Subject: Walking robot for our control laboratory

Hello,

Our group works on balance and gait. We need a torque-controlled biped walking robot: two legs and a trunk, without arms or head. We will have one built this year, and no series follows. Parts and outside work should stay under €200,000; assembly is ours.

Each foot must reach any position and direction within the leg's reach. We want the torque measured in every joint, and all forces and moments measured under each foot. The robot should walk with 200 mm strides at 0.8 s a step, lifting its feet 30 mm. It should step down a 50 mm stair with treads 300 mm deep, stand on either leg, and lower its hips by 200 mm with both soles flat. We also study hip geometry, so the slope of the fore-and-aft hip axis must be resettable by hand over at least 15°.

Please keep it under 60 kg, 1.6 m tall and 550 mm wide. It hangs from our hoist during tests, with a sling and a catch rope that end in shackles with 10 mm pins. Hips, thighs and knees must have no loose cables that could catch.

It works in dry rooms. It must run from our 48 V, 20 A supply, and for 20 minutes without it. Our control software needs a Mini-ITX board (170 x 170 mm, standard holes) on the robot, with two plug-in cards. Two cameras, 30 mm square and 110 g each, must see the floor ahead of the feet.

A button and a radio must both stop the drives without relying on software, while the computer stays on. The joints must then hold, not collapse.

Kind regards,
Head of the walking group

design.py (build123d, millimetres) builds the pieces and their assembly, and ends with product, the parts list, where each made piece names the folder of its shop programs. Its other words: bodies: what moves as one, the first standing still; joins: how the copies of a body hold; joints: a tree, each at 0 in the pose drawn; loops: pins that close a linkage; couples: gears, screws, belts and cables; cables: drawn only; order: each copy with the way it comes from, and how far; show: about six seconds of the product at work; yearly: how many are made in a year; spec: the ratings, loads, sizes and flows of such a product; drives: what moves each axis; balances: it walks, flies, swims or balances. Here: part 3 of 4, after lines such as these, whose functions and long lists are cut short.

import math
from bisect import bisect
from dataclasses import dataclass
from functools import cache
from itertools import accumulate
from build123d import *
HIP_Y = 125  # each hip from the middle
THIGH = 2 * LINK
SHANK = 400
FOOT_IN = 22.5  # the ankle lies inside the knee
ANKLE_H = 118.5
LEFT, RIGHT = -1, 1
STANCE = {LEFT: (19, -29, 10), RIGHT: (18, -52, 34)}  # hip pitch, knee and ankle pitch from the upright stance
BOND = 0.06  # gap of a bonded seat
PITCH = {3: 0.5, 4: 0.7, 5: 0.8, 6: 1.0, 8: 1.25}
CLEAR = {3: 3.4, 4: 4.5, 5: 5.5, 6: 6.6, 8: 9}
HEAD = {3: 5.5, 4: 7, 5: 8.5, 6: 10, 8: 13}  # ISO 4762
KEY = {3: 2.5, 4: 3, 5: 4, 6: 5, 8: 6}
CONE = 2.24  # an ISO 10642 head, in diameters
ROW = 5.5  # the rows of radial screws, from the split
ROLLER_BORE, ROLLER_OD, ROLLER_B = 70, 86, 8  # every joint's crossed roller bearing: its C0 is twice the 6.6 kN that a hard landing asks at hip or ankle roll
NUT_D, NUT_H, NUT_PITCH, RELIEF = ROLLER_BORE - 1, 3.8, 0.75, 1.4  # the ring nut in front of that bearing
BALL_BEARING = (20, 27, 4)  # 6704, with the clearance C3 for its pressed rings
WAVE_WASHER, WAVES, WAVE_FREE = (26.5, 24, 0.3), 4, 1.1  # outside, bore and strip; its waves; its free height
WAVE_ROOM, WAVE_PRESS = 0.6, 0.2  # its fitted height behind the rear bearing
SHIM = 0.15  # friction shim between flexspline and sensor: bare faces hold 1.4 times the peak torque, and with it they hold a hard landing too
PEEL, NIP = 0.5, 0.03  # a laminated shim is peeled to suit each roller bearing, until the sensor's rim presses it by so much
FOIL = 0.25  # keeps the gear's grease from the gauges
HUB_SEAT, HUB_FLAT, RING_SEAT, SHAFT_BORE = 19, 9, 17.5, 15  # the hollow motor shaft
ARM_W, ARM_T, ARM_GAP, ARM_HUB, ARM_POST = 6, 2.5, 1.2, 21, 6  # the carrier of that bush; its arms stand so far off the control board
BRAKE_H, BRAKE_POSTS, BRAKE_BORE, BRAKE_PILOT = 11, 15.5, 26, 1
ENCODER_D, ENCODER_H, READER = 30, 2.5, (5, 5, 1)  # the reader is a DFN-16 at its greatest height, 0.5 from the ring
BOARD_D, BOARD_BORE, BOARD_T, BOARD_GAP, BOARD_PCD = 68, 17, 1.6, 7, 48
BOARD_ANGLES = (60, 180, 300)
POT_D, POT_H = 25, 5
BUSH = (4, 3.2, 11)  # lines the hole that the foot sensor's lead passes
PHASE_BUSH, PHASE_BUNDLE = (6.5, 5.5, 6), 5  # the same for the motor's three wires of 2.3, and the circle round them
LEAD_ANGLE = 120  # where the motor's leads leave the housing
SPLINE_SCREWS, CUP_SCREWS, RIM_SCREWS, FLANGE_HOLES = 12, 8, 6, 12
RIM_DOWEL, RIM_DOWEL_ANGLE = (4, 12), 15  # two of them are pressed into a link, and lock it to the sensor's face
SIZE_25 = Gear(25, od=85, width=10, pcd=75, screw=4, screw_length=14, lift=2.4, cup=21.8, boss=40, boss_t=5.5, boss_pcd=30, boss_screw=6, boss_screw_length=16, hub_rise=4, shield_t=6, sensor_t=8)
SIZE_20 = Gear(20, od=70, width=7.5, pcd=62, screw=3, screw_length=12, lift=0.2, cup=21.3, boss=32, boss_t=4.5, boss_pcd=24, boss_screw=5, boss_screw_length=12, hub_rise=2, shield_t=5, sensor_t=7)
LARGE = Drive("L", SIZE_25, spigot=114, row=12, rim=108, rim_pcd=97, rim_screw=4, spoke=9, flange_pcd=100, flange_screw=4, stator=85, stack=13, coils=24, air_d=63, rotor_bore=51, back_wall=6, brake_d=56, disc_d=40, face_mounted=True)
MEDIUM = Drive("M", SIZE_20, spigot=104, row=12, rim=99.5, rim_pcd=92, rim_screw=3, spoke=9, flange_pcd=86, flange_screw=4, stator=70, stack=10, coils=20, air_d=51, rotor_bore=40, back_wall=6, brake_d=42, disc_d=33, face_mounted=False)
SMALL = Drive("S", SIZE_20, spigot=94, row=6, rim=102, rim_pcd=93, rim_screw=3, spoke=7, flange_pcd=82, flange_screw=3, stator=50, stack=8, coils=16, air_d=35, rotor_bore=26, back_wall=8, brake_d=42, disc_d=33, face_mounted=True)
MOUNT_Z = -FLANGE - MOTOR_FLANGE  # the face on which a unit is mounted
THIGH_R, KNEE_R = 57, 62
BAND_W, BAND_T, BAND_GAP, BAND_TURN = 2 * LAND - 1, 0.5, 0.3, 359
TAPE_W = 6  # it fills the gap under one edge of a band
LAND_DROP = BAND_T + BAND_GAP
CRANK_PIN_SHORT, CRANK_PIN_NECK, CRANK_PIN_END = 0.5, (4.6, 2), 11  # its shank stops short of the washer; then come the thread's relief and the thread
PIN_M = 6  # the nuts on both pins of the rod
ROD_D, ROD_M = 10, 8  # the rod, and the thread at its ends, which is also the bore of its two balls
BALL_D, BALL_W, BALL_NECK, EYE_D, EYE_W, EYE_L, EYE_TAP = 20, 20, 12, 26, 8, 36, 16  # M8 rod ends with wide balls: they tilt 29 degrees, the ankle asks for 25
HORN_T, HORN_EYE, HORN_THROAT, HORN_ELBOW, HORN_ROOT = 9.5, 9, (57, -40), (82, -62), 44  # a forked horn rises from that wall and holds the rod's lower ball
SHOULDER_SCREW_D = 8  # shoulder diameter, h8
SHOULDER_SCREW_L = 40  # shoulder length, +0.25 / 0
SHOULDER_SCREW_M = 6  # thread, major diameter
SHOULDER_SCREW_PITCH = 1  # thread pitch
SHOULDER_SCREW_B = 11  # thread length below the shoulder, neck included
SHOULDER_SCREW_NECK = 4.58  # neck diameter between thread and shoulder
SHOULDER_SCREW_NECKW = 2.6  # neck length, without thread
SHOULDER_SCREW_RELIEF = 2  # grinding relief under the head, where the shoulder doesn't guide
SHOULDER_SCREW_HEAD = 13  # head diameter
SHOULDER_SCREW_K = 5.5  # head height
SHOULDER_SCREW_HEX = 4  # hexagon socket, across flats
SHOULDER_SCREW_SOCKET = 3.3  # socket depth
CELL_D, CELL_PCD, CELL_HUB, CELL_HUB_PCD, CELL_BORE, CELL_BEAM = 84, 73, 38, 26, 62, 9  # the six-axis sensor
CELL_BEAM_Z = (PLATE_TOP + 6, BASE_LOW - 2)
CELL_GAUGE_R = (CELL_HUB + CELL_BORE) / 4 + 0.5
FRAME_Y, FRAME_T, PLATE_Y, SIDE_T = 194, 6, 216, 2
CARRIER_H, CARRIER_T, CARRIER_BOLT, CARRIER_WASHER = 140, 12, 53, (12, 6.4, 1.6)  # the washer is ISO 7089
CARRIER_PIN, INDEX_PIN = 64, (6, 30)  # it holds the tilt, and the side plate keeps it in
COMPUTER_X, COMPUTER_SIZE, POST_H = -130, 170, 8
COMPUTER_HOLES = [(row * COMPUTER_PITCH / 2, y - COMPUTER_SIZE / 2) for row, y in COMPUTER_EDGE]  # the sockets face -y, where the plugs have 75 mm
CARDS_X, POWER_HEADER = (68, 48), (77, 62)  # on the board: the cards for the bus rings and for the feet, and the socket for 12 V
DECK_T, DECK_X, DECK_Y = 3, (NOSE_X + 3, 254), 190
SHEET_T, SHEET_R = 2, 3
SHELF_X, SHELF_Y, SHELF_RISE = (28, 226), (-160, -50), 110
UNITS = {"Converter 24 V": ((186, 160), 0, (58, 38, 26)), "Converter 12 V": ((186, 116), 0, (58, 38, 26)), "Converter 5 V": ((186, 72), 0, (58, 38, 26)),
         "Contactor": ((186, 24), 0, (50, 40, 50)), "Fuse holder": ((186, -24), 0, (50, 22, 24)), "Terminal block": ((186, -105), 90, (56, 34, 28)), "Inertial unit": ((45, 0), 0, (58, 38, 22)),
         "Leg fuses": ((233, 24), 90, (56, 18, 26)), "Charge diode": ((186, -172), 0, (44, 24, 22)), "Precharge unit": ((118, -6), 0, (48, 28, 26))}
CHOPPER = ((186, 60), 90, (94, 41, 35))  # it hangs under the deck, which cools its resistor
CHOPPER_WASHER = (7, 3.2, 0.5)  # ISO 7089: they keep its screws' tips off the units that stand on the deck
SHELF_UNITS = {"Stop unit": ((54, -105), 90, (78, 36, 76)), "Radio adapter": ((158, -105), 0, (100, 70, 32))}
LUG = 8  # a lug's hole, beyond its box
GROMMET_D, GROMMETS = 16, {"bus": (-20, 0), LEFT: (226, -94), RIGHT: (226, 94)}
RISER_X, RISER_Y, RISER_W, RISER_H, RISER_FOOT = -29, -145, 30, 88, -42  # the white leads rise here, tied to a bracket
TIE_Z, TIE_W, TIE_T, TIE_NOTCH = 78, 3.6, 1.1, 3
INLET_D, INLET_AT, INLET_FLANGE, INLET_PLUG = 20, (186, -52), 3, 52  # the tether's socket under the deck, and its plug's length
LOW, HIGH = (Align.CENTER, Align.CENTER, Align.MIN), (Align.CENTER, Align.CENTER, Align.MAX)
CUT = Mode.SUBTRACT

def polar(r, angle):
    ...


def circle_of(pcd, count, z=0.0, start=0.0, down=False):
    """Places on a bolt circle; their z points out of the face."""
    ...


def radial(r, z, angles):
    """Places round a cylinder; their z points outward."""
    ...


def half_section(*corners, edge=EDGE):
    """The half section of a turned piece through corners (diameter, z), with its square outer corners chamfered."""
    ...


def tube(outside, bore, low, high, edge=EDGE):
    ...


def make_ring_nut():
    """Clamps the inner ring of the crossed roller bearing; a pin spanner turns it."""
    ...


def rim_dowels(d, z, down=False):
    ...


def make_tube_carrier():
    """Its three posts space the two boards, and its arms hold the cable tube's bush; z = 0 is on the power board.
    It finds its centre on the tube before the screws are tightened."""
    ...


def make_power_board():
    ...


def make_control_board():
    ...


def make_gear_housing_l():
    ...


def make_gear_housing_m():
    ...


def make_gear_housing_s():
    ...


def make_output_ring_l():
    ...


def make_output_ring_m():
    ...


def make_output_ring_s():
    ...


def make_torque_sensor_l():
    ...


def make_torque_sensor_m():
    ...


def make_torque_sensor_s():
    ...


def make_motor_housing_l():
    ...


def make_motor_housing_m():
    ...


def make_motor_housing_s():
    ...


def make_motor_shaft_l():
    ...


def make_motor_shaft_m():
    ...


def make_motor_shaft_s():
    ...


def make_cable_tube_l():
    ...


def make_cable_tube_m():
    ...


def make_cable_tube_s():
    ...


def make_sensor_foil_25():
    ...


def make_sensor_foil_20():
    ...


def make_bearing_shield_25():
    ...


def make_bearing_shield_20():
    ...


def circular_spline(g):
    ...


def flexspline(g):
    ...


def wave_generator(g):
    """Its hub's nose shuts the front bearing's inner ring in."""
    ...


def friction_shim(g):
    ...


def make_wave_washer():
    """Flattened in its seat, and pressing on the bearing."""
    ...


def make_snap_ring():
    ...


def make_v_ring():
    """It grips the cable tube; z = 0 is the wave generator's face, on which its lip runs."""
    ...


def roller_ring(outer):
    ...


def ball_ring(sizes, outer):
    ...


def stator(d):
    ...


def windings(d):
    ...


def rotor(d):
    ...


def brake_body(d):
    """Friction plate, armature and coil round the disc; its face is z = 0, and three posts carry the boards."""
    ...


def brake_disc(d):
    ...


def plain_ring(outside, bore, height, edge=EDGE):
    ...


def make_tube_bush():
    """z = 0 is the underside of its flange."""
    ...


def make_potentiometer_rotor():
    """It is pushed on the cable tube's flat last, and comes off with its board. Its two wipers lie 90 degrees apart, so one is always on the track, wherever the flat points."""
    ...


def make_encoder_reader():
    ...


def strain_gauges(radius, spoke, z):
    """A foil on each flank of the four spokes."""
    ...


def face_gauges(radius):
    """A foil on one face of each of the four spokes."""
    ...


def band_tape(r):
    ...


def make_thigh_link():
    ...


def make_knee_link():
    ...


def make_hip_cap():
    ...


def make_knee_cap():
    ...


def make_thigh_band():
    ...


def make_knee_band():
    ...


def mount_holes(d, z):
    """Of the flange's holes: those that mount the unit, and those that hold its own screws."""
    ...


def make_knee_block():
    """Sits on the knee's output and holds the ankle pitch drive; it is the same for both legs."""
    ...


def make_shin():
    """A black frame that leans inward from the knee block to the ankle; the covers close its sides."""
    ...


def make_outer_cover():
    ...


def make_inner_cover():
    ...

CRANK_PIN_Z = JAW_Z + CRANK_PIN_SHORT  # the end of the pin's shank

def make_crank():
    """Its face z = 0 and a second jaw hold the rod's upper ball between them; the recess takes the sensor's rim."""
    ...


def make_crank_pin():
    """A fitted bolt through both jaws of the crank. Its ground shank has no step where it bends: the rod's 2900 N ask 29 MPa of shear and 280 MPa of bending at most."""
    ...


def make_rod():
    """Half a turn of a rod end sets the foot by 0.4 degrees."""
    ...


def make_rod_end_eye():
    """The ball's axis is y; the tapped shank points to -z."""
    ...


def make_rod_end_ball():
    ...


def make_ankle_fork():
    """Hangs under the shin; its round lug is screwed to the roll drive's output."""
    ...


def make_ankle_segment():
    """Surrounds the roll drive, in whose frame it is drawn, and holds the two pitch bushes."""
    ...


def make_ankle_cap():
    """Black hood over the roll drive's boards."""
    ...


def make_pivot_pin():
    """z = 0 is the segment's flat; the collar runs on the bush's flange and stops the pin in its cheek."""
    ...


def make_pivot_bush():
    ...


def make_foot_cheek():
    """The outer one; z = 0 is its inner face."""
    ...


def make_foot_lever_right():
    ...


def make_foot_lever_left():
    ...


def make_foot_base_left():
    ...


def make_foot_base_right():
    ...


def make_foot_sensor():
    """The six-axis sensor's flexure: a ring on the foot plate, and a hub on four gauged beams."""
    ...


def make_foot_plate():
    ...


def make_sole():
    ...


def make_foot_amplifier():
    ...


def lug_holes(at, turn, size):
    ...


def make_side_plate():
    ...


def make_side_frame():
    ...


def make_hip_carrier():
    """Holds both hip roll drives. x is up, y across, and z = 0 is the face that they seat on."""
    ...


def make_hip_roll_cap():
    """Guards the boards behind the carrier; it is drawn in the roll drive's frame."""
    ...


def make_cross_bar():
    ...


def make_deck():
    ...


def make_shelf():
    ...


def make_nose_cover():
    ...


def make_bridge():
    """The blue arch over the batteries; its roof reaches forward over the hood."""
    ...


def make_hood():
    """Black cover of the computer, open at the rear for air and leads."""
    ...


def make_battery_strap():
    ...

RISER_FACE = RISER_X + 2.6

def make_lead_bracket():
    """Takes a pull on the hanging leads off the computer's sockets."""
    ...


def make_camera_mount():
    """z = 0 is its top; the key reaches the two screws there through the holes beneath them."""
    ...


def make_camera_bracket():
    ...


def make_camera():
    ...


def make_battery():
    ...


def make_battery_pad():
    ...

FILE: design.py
def make_computer():
    """A Mini-ITX board with its cooler, sockets, and the cards for the bus rings and the feet."""
    with BuildPart() as board:
        Box(COMPUTER_SIZE, COMPUTER_SIZE, BOARD_T, align=LOW)
        with Locations((0, 0, BOARD_T)):
            with Locations((-15, 15)):
                Box(60, 60, 6, align=LOW)
                with GridLocations(1, 7, 1, 9):
                    Box(60, 2, 30, align=LOW)
            with Locations((-22, 10 - COMPUTER_SIZE / 2)):
                Box(116, 20, 30, align=LOW)
            with Locations([(x, -COMPUTER_SIZE / 2) for x in CARDS_X]):
                for size in ((9, 110, 15), (BOARD_T, 130, 98), (12, 6, 80)):  # slot, card and its sockets
                    Box(*size, align=(Align.CENTER, Align.MIN, Align.MIN))
            with Locations(POWER_HEADER):
                Box(10, 20, 12, align=LOW)
        with Locations(COMPUTER_HOLES):
            Hole(CLEAR[3] / 2)
    return board.part


def cased_unit(size, ribs=0):
    """A box with a lug at each end."""
    length, width, height = size
    with BuildPart() as unit:
        Box(length, width, height, align=LOW)
        fillet(unit.edges().filter_by(Axis.Z), 3)
        Box(length + 2 * LUG + 2, 14, 3, align=LOW)
        if ribs:
            with Locations((0, 0, height)):
                with GridLocations(length / (ribs + 1), 1, ribs, 1):
                    Box(length / (ribs + 1) / 2, width, height / 3, align=HIGH, mode=CUT)
        with Locations(lug_holes((0, 0), 0, size)):
            Hole(CLEAR[3] / 2)
    return unit.part


def make_grommet():
    bore, lip, bead = GROMMET_D - 4, GROMMET_D + 3, GROMMET_D + 1.2
    with BuildPart() as grommet:
        revolve(half_section((bore, 1.5), (lip, 1.5), (lip, 0), (GROMMET_D, 0), (GROMMET_D, -DECK_T), (bead, -DECK_T), (GROMMET_D - 1, -DECK_T - 2), (bore, -DECK_T - 2), edge=0.5), Axis.Z)
    return grommet.part


def make_tether_socket():
    """The panel thread points to -z, the plug's thread to +z."""
    with BuildPart() as socket:
        revolve(half_section((0, -18), (14, -18), (14, -11), (INLET_D, -11), (INLET_D, 0), (26, 0), (26, INLET_FLANGE), (INLET_D, INLET_FLANGE), (INLET_D, INLET_FLANGE + 9), (0, INLET_FLANGE + 9)), Axis.Z)
    return socket.part


def make_tether_plug():
    """Coupling ring, grip and cable clamp in one."""
    with BuildPart() as plug:
        revolve(half_section((INLET_D, 0), (25, 0), (25, 14), (21, 14), (21, INLET_PLUG - 6), (14, INLET_PLUG), (9.2, INLET_PLUG), (9.2, 20), (0, 20), (0, 10), (INLET_D, 10)), Axis.Z)
    return plug.part


def make_cable_tie():
    """Drawn tight round the leads and the bracket's waist."""
    deep, wide = 2 * (RISER_FACE - RISER_X) + SHEET_T, RISER_W - 2 * TIE_NOTCH
    with BuildPart() as tie:
        with BuildSketch(Plane(origin=(RISER_X + SHEET_T / 2, 0, TIE_Z))):
            RectangleRounded(deep + 2 * TIE_T, wide + 2 * TIE_T, TIE_T)
            with Locations((-deep / 2 - 2.5, 0)):
                Rectangle(4, 6)
            Rectangle(deep, wide, mode=CUT)
        extrude(amount=TIE_W / 2, both=True)
    return tie.part


def make_stop_button():
    with BuildPart() as button:
        revolve(half_section((0, 0), (22, 0), (22, 10), (16, 10), (16, 16), (30, 16), (30, 22), (20, 26), (0, 27)), Axis.Z)
    return button.part


# ================================================================ standard parts
def cap_screw(size, length):
    """ISO 4762"""
    with BuildPart() as screw:
        revolve(half_section((0, -length), (0.77 * size, -length), (size, 0.12 * size - length), (size, 0), (HEAD[size], 0), (HEAD[size], 0.9 * size), (0.9 * HEAD[size], size), (0, size), edge=0), Axis.Z)
        with BuildSketch(Plane.XY.offset(size)):
            RegularPolygon(KEY[size] / 2, 6, major_radius=False)
        extrude(amount=-0.55 * size, mode=CUT)
    return screw.part


def flat_screw(size, length):
    """ISO 10642"""
    with BuildPart() as screw:
        revolve(half_section((0, -length), (0.8 * size, -length), (size, 0.1 * size - length), (size, (1 - CONE) * size / 2), (CONE * size, 0), (0, 0), edge=0), Axis.Z)
        with BuildSketch():
            RegularPolygon(0.32 * size, 6, major_radius=False)
        extrude(amount=-0.44 * size, mode=CUT)
    return screw.part


def button_screw(size, length):
    """ISO 7380"""
    with BuildPart() as screw:
        revolve(half_section((0, -length), (0.77 * size, -length), (size, 0.12 * size - length), (size, 0), (1.9 * size, 0), (1.9 * size, 0.08 * size), (1.5 * size, 0.36 * size), (0.8 * size, 0.55 * size), (0, 0.55 * size), edge=0), Axis.Z)
        with BuildSketch(Plane.XY.offset(0.55 * size)):
            RegularPolygon(0.3 * size, 6, major_radius=False)
        extrude(amount=-0.33 * size, mode=CUT)
    return screw.part

def make_shoulder_screw_screw():
    down = (Align.CENTER, Align.CENTER, Align.MAX)
    with BuildPart() as screw:
        with Locations((0, 0, SHOULDER_SCREW_L + SHOULDER_SCREW_K)):
            Cylinder(SHOULDER_SCREW_HEAD / 2, SHOULDER_SCREW_K, align=down)
        chamfer(screw.edges().group_by(Axis.Z)[-1], 0.04 * SHOULDER_SCREW_HEAD)
        with BuildSketch(Plane.XY.offset(SHOULDER_SCREW_L + SHOULDER_SCREW_K)):
            RegularPolygon(SHOULDER_SCREW_HEX / 2, 6, major_radius=False)
        extrude(amount=-SHOULDER_SCREW_SOCKET, mode=Mode.SUBTRACT)
        with Locations((0, 0, SHOULDER_SCREW_L)):
            Cylinder(0.47 * SHOULDER_SCREW_D, SHOULDER_SCREW_RELIEF, align=down)
        with Locations((0, 0, SHOULDER_SCREW_L - SHOULDER_SCREW_RELIEF)):
            Cylinder(SHOULDER_SCREW_D / 2, SHOULDER_SCREW_L - SHOULDER_SCREW_RELIEF, align=down)  # the ground shoulder
        chamfer(screw.edges().group_by(Axis.Z)[0], 0.03 * SHOULDER_SCREW_D)
        Cylinder(SHOULDER_SCREW_NECK / 2, SHOULDER_SCREW_NECKW, align=down)
        with Locations((0, 0, -SHOULDER_SCREW_NECKW)):
            Cylinder(SHOULDER_SCREW_M / 2, SHOULDER_SCREW_B - SHOULDER_SCREW_NECKW, align=down)  # the thread, at its major diameter
        chamfer(screw.edges().group_by(Axis.Z)[0], 0.6 * SHOULDER_SCREW_PITCH)
    return screw.part


def hexagon(flats, height, bore):
    with BuildPart() as nut:
        with BuildSketch():
            RegularPolygon(flats / 2, 6, major_radius=False)
            Circle(bore / 2, mode=CUT)
        extrude(amount=height)
    return nut.part


def make_pin_nut():
    """ISO 7040 M6"""
    with BuildPart() as nut:
        add(hexagon(10, 5.2, PIN_M))
        revolve(tube(9.4, PIN_M, 5.2, 7, 0.7), Axis.Z)
    return nut.part


def dowel(d, length):
    """ISO 2338"""
    with BuildPart() as pin:
        Cylinder(d / 2, length, align=LOW)
        chamfer(pin.edges().filter_by(GeomType.CIRCLE), d / 10)
    return pin.part


def standoff(size, height, stud=0):
    """A hexagon post with a tapped hole in its top, and a stud or a second such hole at its foot."""
    with BuildPart() as post:
        with BuildSketch():
            RegularPolygon((size + 3) / 2, 6, major_radius=False)
        extrude(amount=height)
        with Locations((0, 0, height)):
            Cylinder(size / 2, 2 * size, align=HIGH, mode=CUT)
        if stud:
            Cylinder(size / 2, stud, align=HIGH)
        else:
            Cylinder(size / 2, 2 * size, align=LOW, mode=CUT)
    return post.part


# ================================================================ the list of pieces
PIECES, SHAPES = {}, {}
ALLOY, PLAIN_ALLOY, SHEET_ALLOY, STEEL = "aluminium 7075-T6", "aluminium 6061-T6", "aluminium 5052-H32", "alloy steel 42CrMo4"
BLUE, SILVER, BRIGHT = "#123f9a paint", "#b4b4b6 paint", "aluminium"


def thread(male, d, start, end, pitch=None):
    return {"male": male, "d": d, "pitch": pitch or PITCH[d], "from": list(start), "to": list(end)}


def made(name, make, material, finish, **more):
    PIECES[name], SHAPES[name] = {"folder": name.lower().replace(" ", "_"), "material": material, "finish": finish, **more}, make


def bought(name, sold_as, material, finish, grams, make, *sizes, **more):
    PIECES[name], SHAPES[name] = {"bought": sold_as, "material": material, "finish": finish, "grams": grams, **more}, lambda: make(*sizes)


made("Thigh link", make_thigh_link, "aluminium A356", BLUE)
made("Knee link", make_knee_link, "aluminium A356", BLUE)
made("Hip cap", make_hip_cap, "PA12", SILVER)
made("Knee cap", make_knee_cap, "PA12", SILVER)
made("Thigh band", make_thigh_band, SHEET_ALLOY, BRIGHT, flexible=True)
made("Knee band", make_knee_band, SHEET_ALLOY, BRIGHT, flexible=True)
made("Knee block", make_knee_block, ALLOY, BRIGHT)
made("Shin", make_shin, PLAIN_ALLOY, "black paint")
made("Outer cover", make_outer_cover, "PA12", BLUE)
made("Inner cover", make_inner_cover, "PA12", BLUE)
made("Crank", make_crank, ALLOY, BRIGHT)
made("Crank pin", make_crank_pin, STEEL, "blackened steel", threads=[thread(True, PIN_M, (0, 0, CRANK_PIN_Z - CRANK_PIN_END), (0, 0, CRANK_PIN_Z - CRANK_PIN_NECK[1]))])
made("Rod", make_rod, "stainless steel 304", "stainless steel")
made("Ankle fork", make_ankle_fork, ALLOY, BRIGHT)
made("Ankle segment", make_ankle_segment, ALLOY, BRIGHT)
made("Ankle cap", make_ankle_cap, "PA12", "black plastic")
made("Pivot pin", make_pivot_pin, STEEL, "blackened steel")
made("Foot cheek", make_foot_cheek, ALLOY, BRIGHT)
made("Foot lever left", make_foot_lever_left, ALLOY, BRIGHT)
made("Foot lever right", make_foot_lever_right, ALLOY, BRIGHT)
made("Foot base left", make_foot_base_left, ALLOY, BRIGHT)
made("Foot base right", make_foot_base_right, ALLOY, BRIGHT)
made("Foot sensor", make_foot_sensor, ALLOY, BRIGHT)
made("Foot plate", make_foot_plate, ALLOY, BRIGHT)
made("Sole", make_sole, "rubber NR", "grey rubber")
made("Side plate", make_side_plate, SHEET_ALLOY, BLUE)
made("Side frame", make_side_frame, PLAIN_ALLOY, "#46474a paint")
made("Hip carrier", make_hip_carrier, ALLOY, BRIGHT)
made("Hip roll cap", make_hip_roll_cap, "PA12", "black plastic")
made("Cross bar", make_cross_bar, PLAIN_ALLOY, BRIGHT)
made("Deck", make_deck, PLAIN_ALLOY, BRIGHT)
made("Shelf", make_shelf, PLAIN_ALLOY, BRIGHT)
made("Nose cover", make_nose_cover, SHEET_ALLOY, BLUE)
made("Bridge", make_bridge, SHEET_ALLOY, BLUE)
made("Hood", make_hood, "PA12", "black paint")
made("Battery strap", make_battery_strap, SHEET_ALLOY, BRIGHT)
made("Camera mount", make_camera_mount, PLAIN_ALLOY, BRIGHT)
made("Camera bracket", make_camera_bracket, SHEET_ALLOY, "black paint")
made("Lead bracket", make_lead_bracket, SHEET_ALLOY, BRIGHT)
made("Power board", make_power_board, "FR4", "green")
made("Control board", make_control_board, "FR4", "green")
made("Tube carrier", make_tube_carrier, PLAIN_ALLOY, BRIGHT)
for d, makers in ((LARGE, (make_gear_housing_l, make_output_ring_l, make_torque_sensor_l, make_motor_housing_l, make_motor_shaft_l, make_cable_tube_l)),
                  (MEDIUM, (make_gear_housing_m, make_output_ring_m, make_torque_sensor_m, make_motor_housing_m, make_motor_shaft_m, make_cable_tube_m)),
                  (SMALL, (make_gear_housing_s, make_output_ring_s, make_torque_sensor_s, make_motor_housing_s, make_motor_shaft_s, make_cable_tube_s))):
    g = d.gear
    made(f"Gear housing {d.tag}", makers[0], ALLOY, BRIGHT, threads=[thread(True, NUT_D, (0, 0, g.nut_z + 0.2), (0, 0, g.nut_z + NUT_H), NUT_PITCH)])
    made(f"Output ring {d.tag}", makers[1], ALLOY, BRIGHT)
    made(f"Torque sensor {d.tag}", makers[2], ALLOY, BRIGHT)
    made(f"Motor housing {d.tag}", makers[3], ALLOY, BRIGHT)
    made(f"Motor shaft {d.tag}", makers[4], STEEL, "blackened steel")
    made(f"Cable tube {d.tag}", makers[5], PLAIN_ALLOY, BRIGHT)
    bought(f"Strain gauges {d.tag}", "set of 8 foil strain gauges 350 ohm, for two bridges", "polyimide", "orange plastic", 0.1, strain_gauges, g.gauge_r, d.spoke, g.gauge_z)
for g, shield, foil, shim_grams in ((SIZE_25, make_bearing_shield_25, make_sensor_foil_25, 0.75), (SIZE_20, make_bearing_shield_20, make_sensor_foil_20, 0.45)):
    made(f"Bearing shield {g.size}", shield, ALLOY, BRIGHT)
    made(f"Sensor foil {g.size}", foil, "rubber NBR", "black rubber")
    bought(f"Friction shim {g.size}", f"diamond-coated friction shim {SHIM} mm for strain wave size {g.size}", "spring steel", "grey steel", shim_grams, friction_shim, g)
made("Ring nut", make_ring_nut, ALLOY, BRIGHT, threads=[thread(False, NUT_D, (0, 0, 0), (0, 0, NUT_H), NUT_PITCH)])
for name, outer in (("Roller bearing outer", True), ("Roller bearing inner", False)):
    bought(name, f"crossed roller bearing {ROLLER_BORE} x {ROLLER_OD} x {ROLLER_B}, slim, full complement, sealed, C0 13.6 kN", "bearing steel", "ground steel", 50, roller_ring, outer)
bought("Peel shim", "laminated shim ring 85.8 x 81 x 0.8, peelable in layers of 0.025", "stainless steel", "steel", 2.5, plain_ring, ROLLER_OD - 0.2, ROLLER_OD - 5, PEEL, 0)
bought("Boss shim", "laminated shim ring 18 x 8.4 x 0.8, peelable in layers of 0.025", "stainless steel", "steel", 0.8, plain_ring, 2 * HORN_EYE, SHOULDER_SCREW_D + 0.4, PEEL, 0)
for g, ratio, torque, grams in ((SIZE_25, 160, "87 N m, 229 N m peak", (210, 84, 110)), (SIZE_20, 160, "52 N m, 120 N m peak", (130, 56, 70)), (SIZE_20, 100, "52 N m, 107 N m peak", (130, 56, 70))):
    sold_as = f"strain wave reducer, high-torque hollow cup set {g.size}, {ratio} to 1, {torque}"
    bought(f"Circular spline {g.size}i{ratio}", sold_as, "cast iron", "grey steel", grams[0], circular_spline, g)
    bought(f"Flexspline {g.size}i{ratio}", sold_as, "alloy steel", "bright steel", grams[1], flexspline, g)
    bought(f"Wave generator {g.size}i{ratio}", sold_as, "bearing steel", "bright steel", grams[2], wave_generator, g)
for d, rating, grams in ((LARGE, "450 W, 1.4 N m, 3.9 N m peak", (164, 168, 120)), (MEDIUM, "270 W, 0.75 N m, 2.1 N m peak", (90, 100, 65)), (SMALL, "140 W, 0.25 N m, 0.7 N m peak", (53, 30, 32))):
    sold_as = f"frameless torque motor {d.stator} x {d.stack}, bore {d.rotor_bore}, 48 V, {rating}"
    bought(f"Stator {d.tag}", sold_as, "laminated silicon steel", "steel", grams[0], stator, d)
    bought(f"Windings {d.tag}", sold_as, "copper, potted", "copper", grams[1], windings, d)
    bought(f"Rotor {d.tag}", sold_as, "steel ring with neodymium magnets", "nickel", grams[2], rotor, d)
for d, torque, grams in ((LARGE, 1.3, 135), (SMALL, 0.6, 70)):  # at the joint 208 and 96 N m, so a brake slips before its gear ratchets
    sold_as = f"spring-applied brake {torque} N m, 24 V 5 W, hollow, {d.brake_d} x {BRAKE_H}"
    bought(f"Brake body {d.brake_d}", sold_as, "mild steel S235", "zinc steel", grams, brake_body, d)
    bought(f"Brake disc {d.brake_d}", sold_as, "steel hub with linings", "black linings", 14, brake_disc, d)
bought("Motor bearing outer", "ball bearing 6704-2RS C3, 20 x 27 x 4", "bearing steel", "ground steel", 3.3, ball_ring, BALL_BEARING, True)
bought("Motor bearing inner", "ball bearing 6704-2RS C3, 20 x 27 x 4", "bearing steel", "ground steel", 2.6, ball_ring, BALL_BEARING, False)
bought("Wave washer", f"wave spring washer 26.5 x 24 x 0.3, {WAVES} waves, {WAVE_FREE} high when free, for a 27 mm bearing", "spring steel", "black steel", 0.25, make_wave_washer, flexible=True)
bought("Snap ring", "flat wire snap ring SB 27 for a bore, groove 28", "spring steel", "black steel", 1.3, make_snap_ring, flexible=True)
bought("V-ring", "V-ring seal V-14A", "rubber NBR", "black rubber", 0.7, make_v_ring)
bought("Pivot bush", "flanged composite bush 12 x 14 x 9, flange 20", "mild steel strip with sintered bronze and PTFE lining", "tin-plated steel", 4, make_pivot_bush)
ENCODER = "magnetoresistive ring encoder 30, bore 17.5, two tracks, absolute, SSI, 3.3 V"
bought("Encoder ring", ENCODER, "steel with two magnetic tracks", "black steel", 9, plain_ring, ENCODER_D, RING_SEAT, ENCODER_H)
bought("Encoder reader", ENCODER, "epoxy", "black plastic", 0.1, make_encoder_reader)
POTENTIOMETER = "hollow-shaft link potentiometer 10 kOhm, endless, two wipers at 90 degrees, 25 x 5, push-on bore 14 with a flat"
bought("Potentiometer body", POTENTIOMETER, "PBT-GF30", "black plastic", 2, plain_ring, POT_D, 18.2, POT_H)
bought("Potentiometer rotor", POTENTIOMETER, "PBT-GF30", "white plastic", 1, make_potentiometer_rotor)
bought("Phase bush", "insulating sleeve 6.5 x 5.5 x 6", "PA6", "white plastic", 0.06, plain_ring, PHASE_BUSH[0] - BOND, *PHASE_BUSH[1:], 0)
bought("Lead bush", "insulating sleeve 4 x 3.2 x 11", "PA6", "white plastic", 0.05, plain_ring, BUSH[0] - BOND, *BUSH[1:], 0)
bought("Tube bush", "flanged plain bush 14 x 16 x 4, flange 22, plastic, runs dry", "PA6", "dark grey plastic", 0.5, make_tube_bush)
SPACER_H = PLATE_Y - FRAME_Y - FRAME_T
bought("Plate spacer", f"hexagon standoff M5 x {SPACER_H}, male and female", "aluminium", BRIGHT, 2.3, standoff, 5, SPACER_H, FRAME_T,
       threads=[thread(True, 5, (0, 0, 0), (0, 0, -FRAME_T)), thread(False, 5, (0, 0, SPACER_H), (0, 0, SPACER_H - 10))])
bought("Rod end eye", "female rod end M8, bore 8, high misalignment, ball 20 wide, 10 kN", "steel", "zinc steel", 29, make_rod_end_eye, threads=[thread(False, 8, (0, 0, -EYE_L), (0, 0, EYE_TAP - EYE_L))])
bought("Rod end ball", "female rod end M8, bore 8, high misalignment, ball 20 wide, 10 kN", "bearing steel", "chrome", 26, make_rod_end_ball)
PIECES["Lock nut"], SHAPES["Lock nut"] = {"bought": "ISO4035 M8"}, lambda: hexagon(13, 4, ROD_M)
PIECES["Pin nut"], SHAPES["Pin nut"] = {"bought": f"ISO7040 M{PIN_M}"}, make_pin_nut
bought("Shoulder screw", "shoulder screw 8 x 40, M6, ISO 7379, 12.9", "alloy steel 12.9", "blackened steel", 23, make_shoulder_screw_screw,
       threads=[thread(True, SHOULDER_SCREW_M, (0, 0, -SHOULDER_SCREW_NECKW), (0, 0, -SHOULDER_SCREW_B))])
PIECES["Washer M6"], SHAPES["Washer M6"] = {"bought": "ISO7089 M6"}, lambda: plain_ring(*CARRIER_WASHER, 0)
PIECES["Washer M3"], SHAPES["Washer M3"] = {"bought": "ISO7089 M3"}, lambda: plain_ring(*CHOPPER_WASHER, 0)
PIECES["Index pin"], SHAPES["Index pin"] = {"bought": "ISO2338 {}x{}".format(*INDEX_PIN)}, lambda: dowel(*INDEX_PIN)
bought("Foot flank gauges", "set of 8 two-grid foil shear gauges 350 ohm, for four bridges", "polyimide", "orange plastic", 0.1, strain_gauges, CELL_GAUGE_R, CELL_BEAM, sum(CELL_BEAM_Z) / 2)
bought("Foot face gauges", "set of 4 two-grid foil shear gauges 350 ohm, for four half bridges", "polyimide", "orange plastic", 0.05, face_gauges, CELL_GAUGE_R)
bought("Tether socket", "circular power socket for a panel, 2 poles, 80 V 30 A, M20 x 1.5", "PA6", "black plastic", 14, make_tether_socket,
       threads=[thread(True, INLET_D, (0, 0, 0), (0, 0, -11), 1.5), thread(True, INLET_D, (0, 0, INLET_FLANGE), (0, 0, INLET_FLANGE + 9), 1)])
bought("Socket nut", "nylon locknut M20 x 1.5, 24 x 5", "PA6", "black plastic", 1.5, hexagon, 24, 5, INLET_D, threads=[thread(False, INLET_D, (0, 0, 0), (0, 0, 5), 1.5)])
bought("Tether plug", "circular power plug with screw coupling and cable clamp, 2 poles, 80 V 30 A", "PA6", "black plastic", 26, make_tether_plug, threads=[thread(False, INLET_D, (0, 0, 0), (0, 0, 10), 1)])
for name, r in (("Thigh band tape", THIGH_R), ("Knee band tape", KNEE_R)):
    bought(name, f"double-sided peelable tape {TAPE_W} x {BAND_GAP}, cut to length", "PET", "grey plastic", 0.7, band_tape, r, flexible=True)
bought("Cable tie", f"cable tie 100 x {TIE_W}, releasable", "PA6", "black plastic", 0.4, make_cable_tie, flexible=True)
bought("Battery pad", "self-adhesive foam tape 25 x 2", "foam", "black foam", 0.6, make_battery_pad)
bought("Grommet", "grommet 16 x 12 for 3 mm plate", "rubber", "black rubber", 0.9, make_grommet)
bought("Foot amplifier", "six-channel strain gauge amplifier, RS485, 24 V 1 W", "ABS", "black plastic", 45, make_foot_amplifier)
bought("Battery", "lithium iron phosphate battery 24 V 10 Ah, 60 A, with protection board, thermistor and covered terminals", "cased cells", "dark grey plastic", 2700, make_battery)
bought("Computer", "Mini-ITX computer 12 V 45 W, dual core 2.8 GHz, with fan cooler, ring bus card and serial card", "FR4", "#6a1c1c plastic", 850, make_computer)
bought("Camera", "digital camera 30 x 30 with lens, 12 V 2 W", "aluminium", "black paint", 110, make_camera, threads=[thread(False, 3, (x, 0, 0), (x, 0, 6)) for x in (-10, 10)])
bought("Computer post", f"hexagon standoff M3 x {POST_H}, male and female", "aluminium", BRIGHT, 0.7, standoff, 3, POST_H, 8,
       threads=[thread(True, 3, (0, 0, 0), (0, 0, -8)), thread(False, 3, (0, 0, POST_H), (0, 0, POST_H - 6))])
bought("Shelf post", f"hexagon standoff M5 x {SHELF_RISE}, female at both ends", "aluminium", BRIGHT, 15, standoff, 5, SHELF_RISE,
       threads=[thread(False, 5, (0, 0, 0), (0, 0, 10)), thread(False, 5, (0, 0, SHELF_RISE), (0, 0, SHELF_RISE - 10))])
STOP_UNIT = "radio emergency stop unit 24 V, two channels, with mushroom button"
for name, sold_as, finish, grams, ribs in (
        ("Converter 24 V", "DC/DC converter 48 to 24 V, 100 W", "black paint", 130, 7), ("Converter 12 V", "DC/DC converter 48 to 12 V, 100 W", "black paint", 130, 7),
        ("Converter 5 V", "DC/DC converter 48 to 5 V, 30 W", "black paint", 110, 7), ("Contactor", "DC contactor 48 V 100 A, coil 24 V, with auxiliary contact", "black plastic", 190, 0),
        ("Precharge unit", "precharge controller 48 V with relay and 10 ohm 50 W resistor, control 24 V", "black paint", 90, 6),
        ("Fuse holder", "main switch 80 V DC with 60 A strip fuse", "black plastic", 60, 0), ("Leg fuses", "holder with four 20 A slow-blow cartridge fuses, 80 V", "black plastic", 45, 0),
        ("Charge diode", "ideal diode module 80 V 30 A with a 25 A fuse", "black paint", 35, 5),
        ("Terminal block", "distribution terminal block 60 A, with a 10 A fuse for the converters", "grey plastic", 90, 0),
        ("Inertial unit", "inertial measurement unit, RS232, 5 V", "orange plastic", 50, 0), ("Stop unit", STOP_UNIT, "#2b302c plastic", 220, 0), ("Radio adapter", "wireless LAN adapter 5 V 5 W", "#8a8780 plastic", 170, 8)):
    bought(name, sold_as, "cased electronics", finish, grams, cased_unit, {**UNITS, **SHELF_UNITS}[name][2], ribs)
bought("Brake chopper", "shunt regulator with its resistor and 8800 uF: switches at 60 V, 30 A peak, 25 W", "cased electronics", "black paint", 110, cased_unit, CHOPPER[2], 9)
bought("Stop button", STOP_UNIT, "PA6", "red plastic", 20, make_stop_button)
SCREWS = {"Cap": ("ISO4762", cap_screw), "Flat": ("ISO10642", flat_screw), "Button": ("ISO7380", button_screw)}


# ================================================================ placing: each copy with its body and its step of assembly
PLACES, BODIES, JOINS, JOINTS, LOOPS, COUPLES, DRIVES, ORDER, CABLES = {}, {"trunk": []}, [], [], [], [], [], [], []
UP, DOWN = (0, 0, 1), (0, 0, -1)


def point(at, p=(0, 0, 0)):
    return [round(v, 4) for v in (at * Pos(*p)).position]


def way(at, direction=UP):
    return [round(v, 6) for v in (at * Pos(*direction)).position - at.position]


def put(piece, body, *places):
    """Sets copies of a piece on a body, and gives their names."""
    first = len(PLACES.setdefault(piece, []))
    PLACES[piece] += places
    names = [f"{piece}-{first + k + 1}" for k in range(len(places))]
    BODIES.setdefault(body, []).extend(names)
    return names


def step(copies, at=None, direction=UP, travel=60):
    return [{"put": copies, "from": way(at, direction), "travel": travel} if at else {"put": copies}]


def group(name, steps):
    ORDER.append({"group": name, "steps": steps})
    return [f"@{name}"]


def join(a, b, how):
    JOINS.append([a[0], b[0], how])


def screws(kind, size, length, body, places):
    """Sets screws, and gives the steps that put them in: one for all that point the same way."""
    piece, (standard, make) = f"{kind} screw M{size}x{length}", SCREWS[kind]
    PIECES[piece], SHAPES[piece] = {"bought": f"{standard} M{size}x{length}"}, lambda: make(size, length)
    steps = {}
    for name, at in zip(put(piece, body, *places), places):
        steps.setdefault(tuple(round(v, 3) for v in way(at)), step([], at, UP, length + 1)[0])["put"].append(name)
    return list(steps.values())


def dowels(size, body, holder, places):
    """Presses dowels into a copy, each with its middle on its place, and gives the steps."""
    piece, steps = "Dowel {}x{}".format(*size), []
    PIECES[piece], SHAPES[piece] = {"bought": "ISO2338 {}x{}".format(*size)}, lambda: dowel(*size)
    for at in places:
        pin = put(piece, body, at * Pos(0, 0, -size[1] / 2))
        join(pin, holder, "press")
        steps += step(pin, at, UP, size[1] + 4)
    return steps


def hinge(name, on, moves, at, axis, span=None):
    JOINTS.append({"name": name, "type": "hinge", "on": on, "moves": moves, "at": point(at), "axis": way(at, axis), **({"range": list(span)} if span else {})})


def turned_over(at, z):
    return at * Pos(0, 0, z) * Rot(180, 0, 0)


def drive_unit(joint, d, ratio, rating, fixed, turned, case, output):
    """One drive unit: fixed is its place on the body that holds its case, turned that on its output's body. Gives the unit as a group."""
    g, spinning, gear = d.gear, f"{joint} rotor", f"{d.gear.size}i{ratio}"
    UNIT_AT[joint] = d, fixed, turned, case, output
    housing, stack, coils = (put(f"{n} {d.tag}", case, fixed) for n in ("Motor housing", "Stator", "Windings"))
    shaft, magnets = (put(f"{n} {d.tag}", spinning, fixed) for n in ("Motor shaft", "Rotor"))
    shield, plug = put(f"Bearing shield {g.size}", case, fixed), put(f"Wave generator {gear}", spinning, fixed)
    front, rear = (put("Motor bearing outer", case, at) + put("Motor bearing inner", spinning, at) for at in (fixed * Pos(0, 0, g.motor_z), fixed * Pos(0, 0, d.wall_z - BALL_BEARING[2])))
    brake = put(f"Brake body {d.brake_d}", case, turned_over(fixed, d.back)) + put(f"Brake disc {d.brake_d}", spinning, turned_over(fixed, d.back))
    ring = put("Encoder ring", spinning, turned_over(fixed, d.encoder_z))
    power, reader = (put(n, case, turned_over(fixed, d.board_z)) for n in ("Power board", "Encoder reader"))
    posts = [turned_over(fixed, d.board_z - BOARD_T) * Pos(*polar(BOARD_PCD / 2, a)) for a in BOARD_ANGLES]
    control = put("Control board", case, turned_over(fixed, d.board2_z))
    pot = put("Potentiometer body", case, turned_over(fixed, d.end + POT_H)) + put("Potentiometer rotor", output, turned_over(turned, d.end + POT_H - 0.5))
    bush = put("Phase bush", case, fixed * Pos(*polar(d.lead_r, LEAD_ANGLE), d.back))
    washer = put("Wave washer", case, fixed * Pos(0, 0, d.wall_z - BALL_BEARING[2] - WAVE_ROOM))
    clip, star = put("Snap ring", case, fixed * Pos(0, 0, g.motor_z)), put("Tube carrier", case, turned_over(fixed, d.board_z - BOARD_T))
    guide = put("Tube bush", case, turned_over(fixed, d.board2_z + ARM_GAP))
    guide_set = group(f"{joint} tube carrier", step(star) + step(guide, fixed, DOWN, 10))
    shaft_set = group(f"{joint} shaft", step(shaft) + step(magnets, fixed) + step(rear, fixed, DOWN))
    shield_set = group(f"{joint} shield", step(shield) + step(front, fixed, DOWN, 15) + step(clip, fixed, DOWN, 10))
    power_set = group(f"{joint} power stage", step(power) + step(reader, fixed, UP, 10))
    motor = group(f"{joint} motor", step(housing) + step(bush, fixed, DOWN, 10) + step(stack + coils, fixed) + step(washer, fixed) + step(shaft_set, fixed, UP, 70)
                  + step(shield_set, fixed) + step(plug, fixed))

    wheel, gauges, sleeve, carrier = (put(f"{n} {d.tag}", output, turned) for n in ("Torque sensor", "Strain gauges", "Cable tube", "Output ring"))
    cup, shim = put(f"Flexspline {gear}", output, turned), put(f"Friction shim {g.size}", output, turned)
    foil, seal = put(f"Sensor foil {g.size}", output, turned * Pos(0, 0, g.sensor_z - FOIL)), put("V-ring", output, turned * Pos(0, 0, g.seat))
    sensor = group(f"{joint} sensor", step(wheel) + step(gauges, turned, UP, 10) + step(foil, turned, DOWN, 10) + step(shim, turned, DOWN, 10) + step(cup, turned, DOWN)
                   + screws("Cap", g.boss_screw, g.boss_screw_length, output, [turned * at for at in circle_of(g.boss_pcd, CUP_SCREWS, g.face - g.boss_t, down=True)])
                   + step(sleeve, turned, UP, 120) + step(seal, turned, DOWN, 100))
    rings = put("Roller bearing outer", output, turned * Pos(0, 0, g.bearing_z)) + put("Roller bearing inner", case, fixed * Pos(0, 0, g.bearing_z))
    bearing = group(f"{joint} bearing", step(carrier) + step(rings, turned))
    # the round cup goes into the circular spline first; the wave generator follows while its shaft, still without a brake, is turned by hand
    unit = group(f"{joint} drive", step(put(f"Gear housing {d.tag}", case, fixed)) + step(put(f"Circular spline {gear}", case, fixed), fixed, DOWN)
                 + screws("Cap", g.screw, g.screw_length, case, [fixed * at for at in circle_of(g.pcd, SPLINE_SCREWS, g.seat - g.width, down=True)])
                 + step(bearing, fixed) + step(put("Ring nut", case, fixed * Pos(0, 0, g.nut_z)), fixed)
                 + step(put("Peel shim", output, turned * Pos(0, 0, g.nut_z)), turned, UP, 10) + step(sensor, fixed, UP, 120)
                 + step(motor, fixed, DOWN, 100) + screws("Cap", d.flange_screw, 10, case, [fixed * at for at in mount_holes(d, MOUNT_Z)[1]])
                 + screws("Cap", d.rim_screw, 10 if d.face_mounted else 12, output, [turned * at for at in circle_of(d.rim_pcd, d.rim_screws, d.rim_seat)])
                 + step(brake, fixed, DOWN) + step(ring, fixed, DOWN) + step(power_set, fixed, DOWN) + step(guide_set, fixed, DOWN) + step(control, fixed, DOWN)
                 + screws("Cap", 3, 30, case, [at * Pos(0, 0, BOARD_GAP + BOARD_T) for at in posts]) + step(pot, fixed, DOWN, 10))
    for a, b in ((stack, housing), (bush, housing), (magnets, shaft), (plug, shaft), (brake[1:], shaft), (ring, shaft), (gauges, wheel), (foil, wheel)):
        join(a, b, "glue")
    for a, b in ((front, shield), (front[1:], shaft), (rear[1:], shaft), (plug, shaft), (sleeve, wheel), (guide, star), (seal, sleeve), (pot[1:], sleeve)):
        join(a, b, "press")
    join(clip, shield, "snap")
    join(reader, power, "solder")
    join(pot, control, "solder")

    driven = next(j for j in JOINTS if j["name"] == joint)
    JOINTS.append({"name": spinning, "type": "hinge", "on": case, "moves": spinning, "at": point(fixed), "axis": driven["axis"]})
    COUPLES.append({"follows": spinning, "drive": joint, "ratio": -ratio if driven["on"] == case else ratio, "between": plug + cup, "unit": True})
    DRIVES.append({"joint": joint, "by": stack + magnets, **dict(zip(("rated", "peak", "speed"), rating)), "brake": True})
    return unit


def dowelled(joint, link_copy):
    """A link with the two dowels for that drive's torque sensor, as a group."""
    d, _, turned, _, output = UNIT_AT[joint]
    return group(f"{joint} link", step(link_copy) + dowels(RIM_DOWEL, output, link_copy, [turned * at for at in rim_dowels(d, d.gear.top, down=True)]))


def pin_nut(body, seat):
    """Washer and nut on one of the rod's pins, and their steps."""
    return step(put("Washer M6", body, seat), seat, UP, 12) + step(put("Pin nut", body, seat * Pos(0, 0, CARRIER_WASHER[2])), seat, UP, 12)


def row_screws(end, r, angles, body):
    return screws("Flat", 3, 10, body, [end * at for at in radial(r - LAND_DROP - 0.2, ROW, angles)])


def leg_frames(side, trunk):
    """The places of hip, thigh, shank, ankle and foot, each with x to the rear and z up when the leg is straight."""
    hip_pitch, knee, ankle_pitch = STANCE[side]
    hip = trunk * Pos(0, side * HIP_Y, 0)
    thigh = hip * Rot(0, hip_pitch, 0)
    shank = thigh * Pos(0, 0, -THIGH) * Rot(0, knee, 0)
    ankle = shank * Pos(0, -side * FOOT_IN, -SHANK)
    return hip, thigh, shank, ankle, ankle * Rot(0, ankle_pitch, 0)


TRUNK = Pos(0, 0, ANKLE_H - leg_frames(LEFT, Pos())[-1].position.Z)
AT, UNIT_AT = {}, {}  # the places of each leg's links, and of each drive unit, for the cables
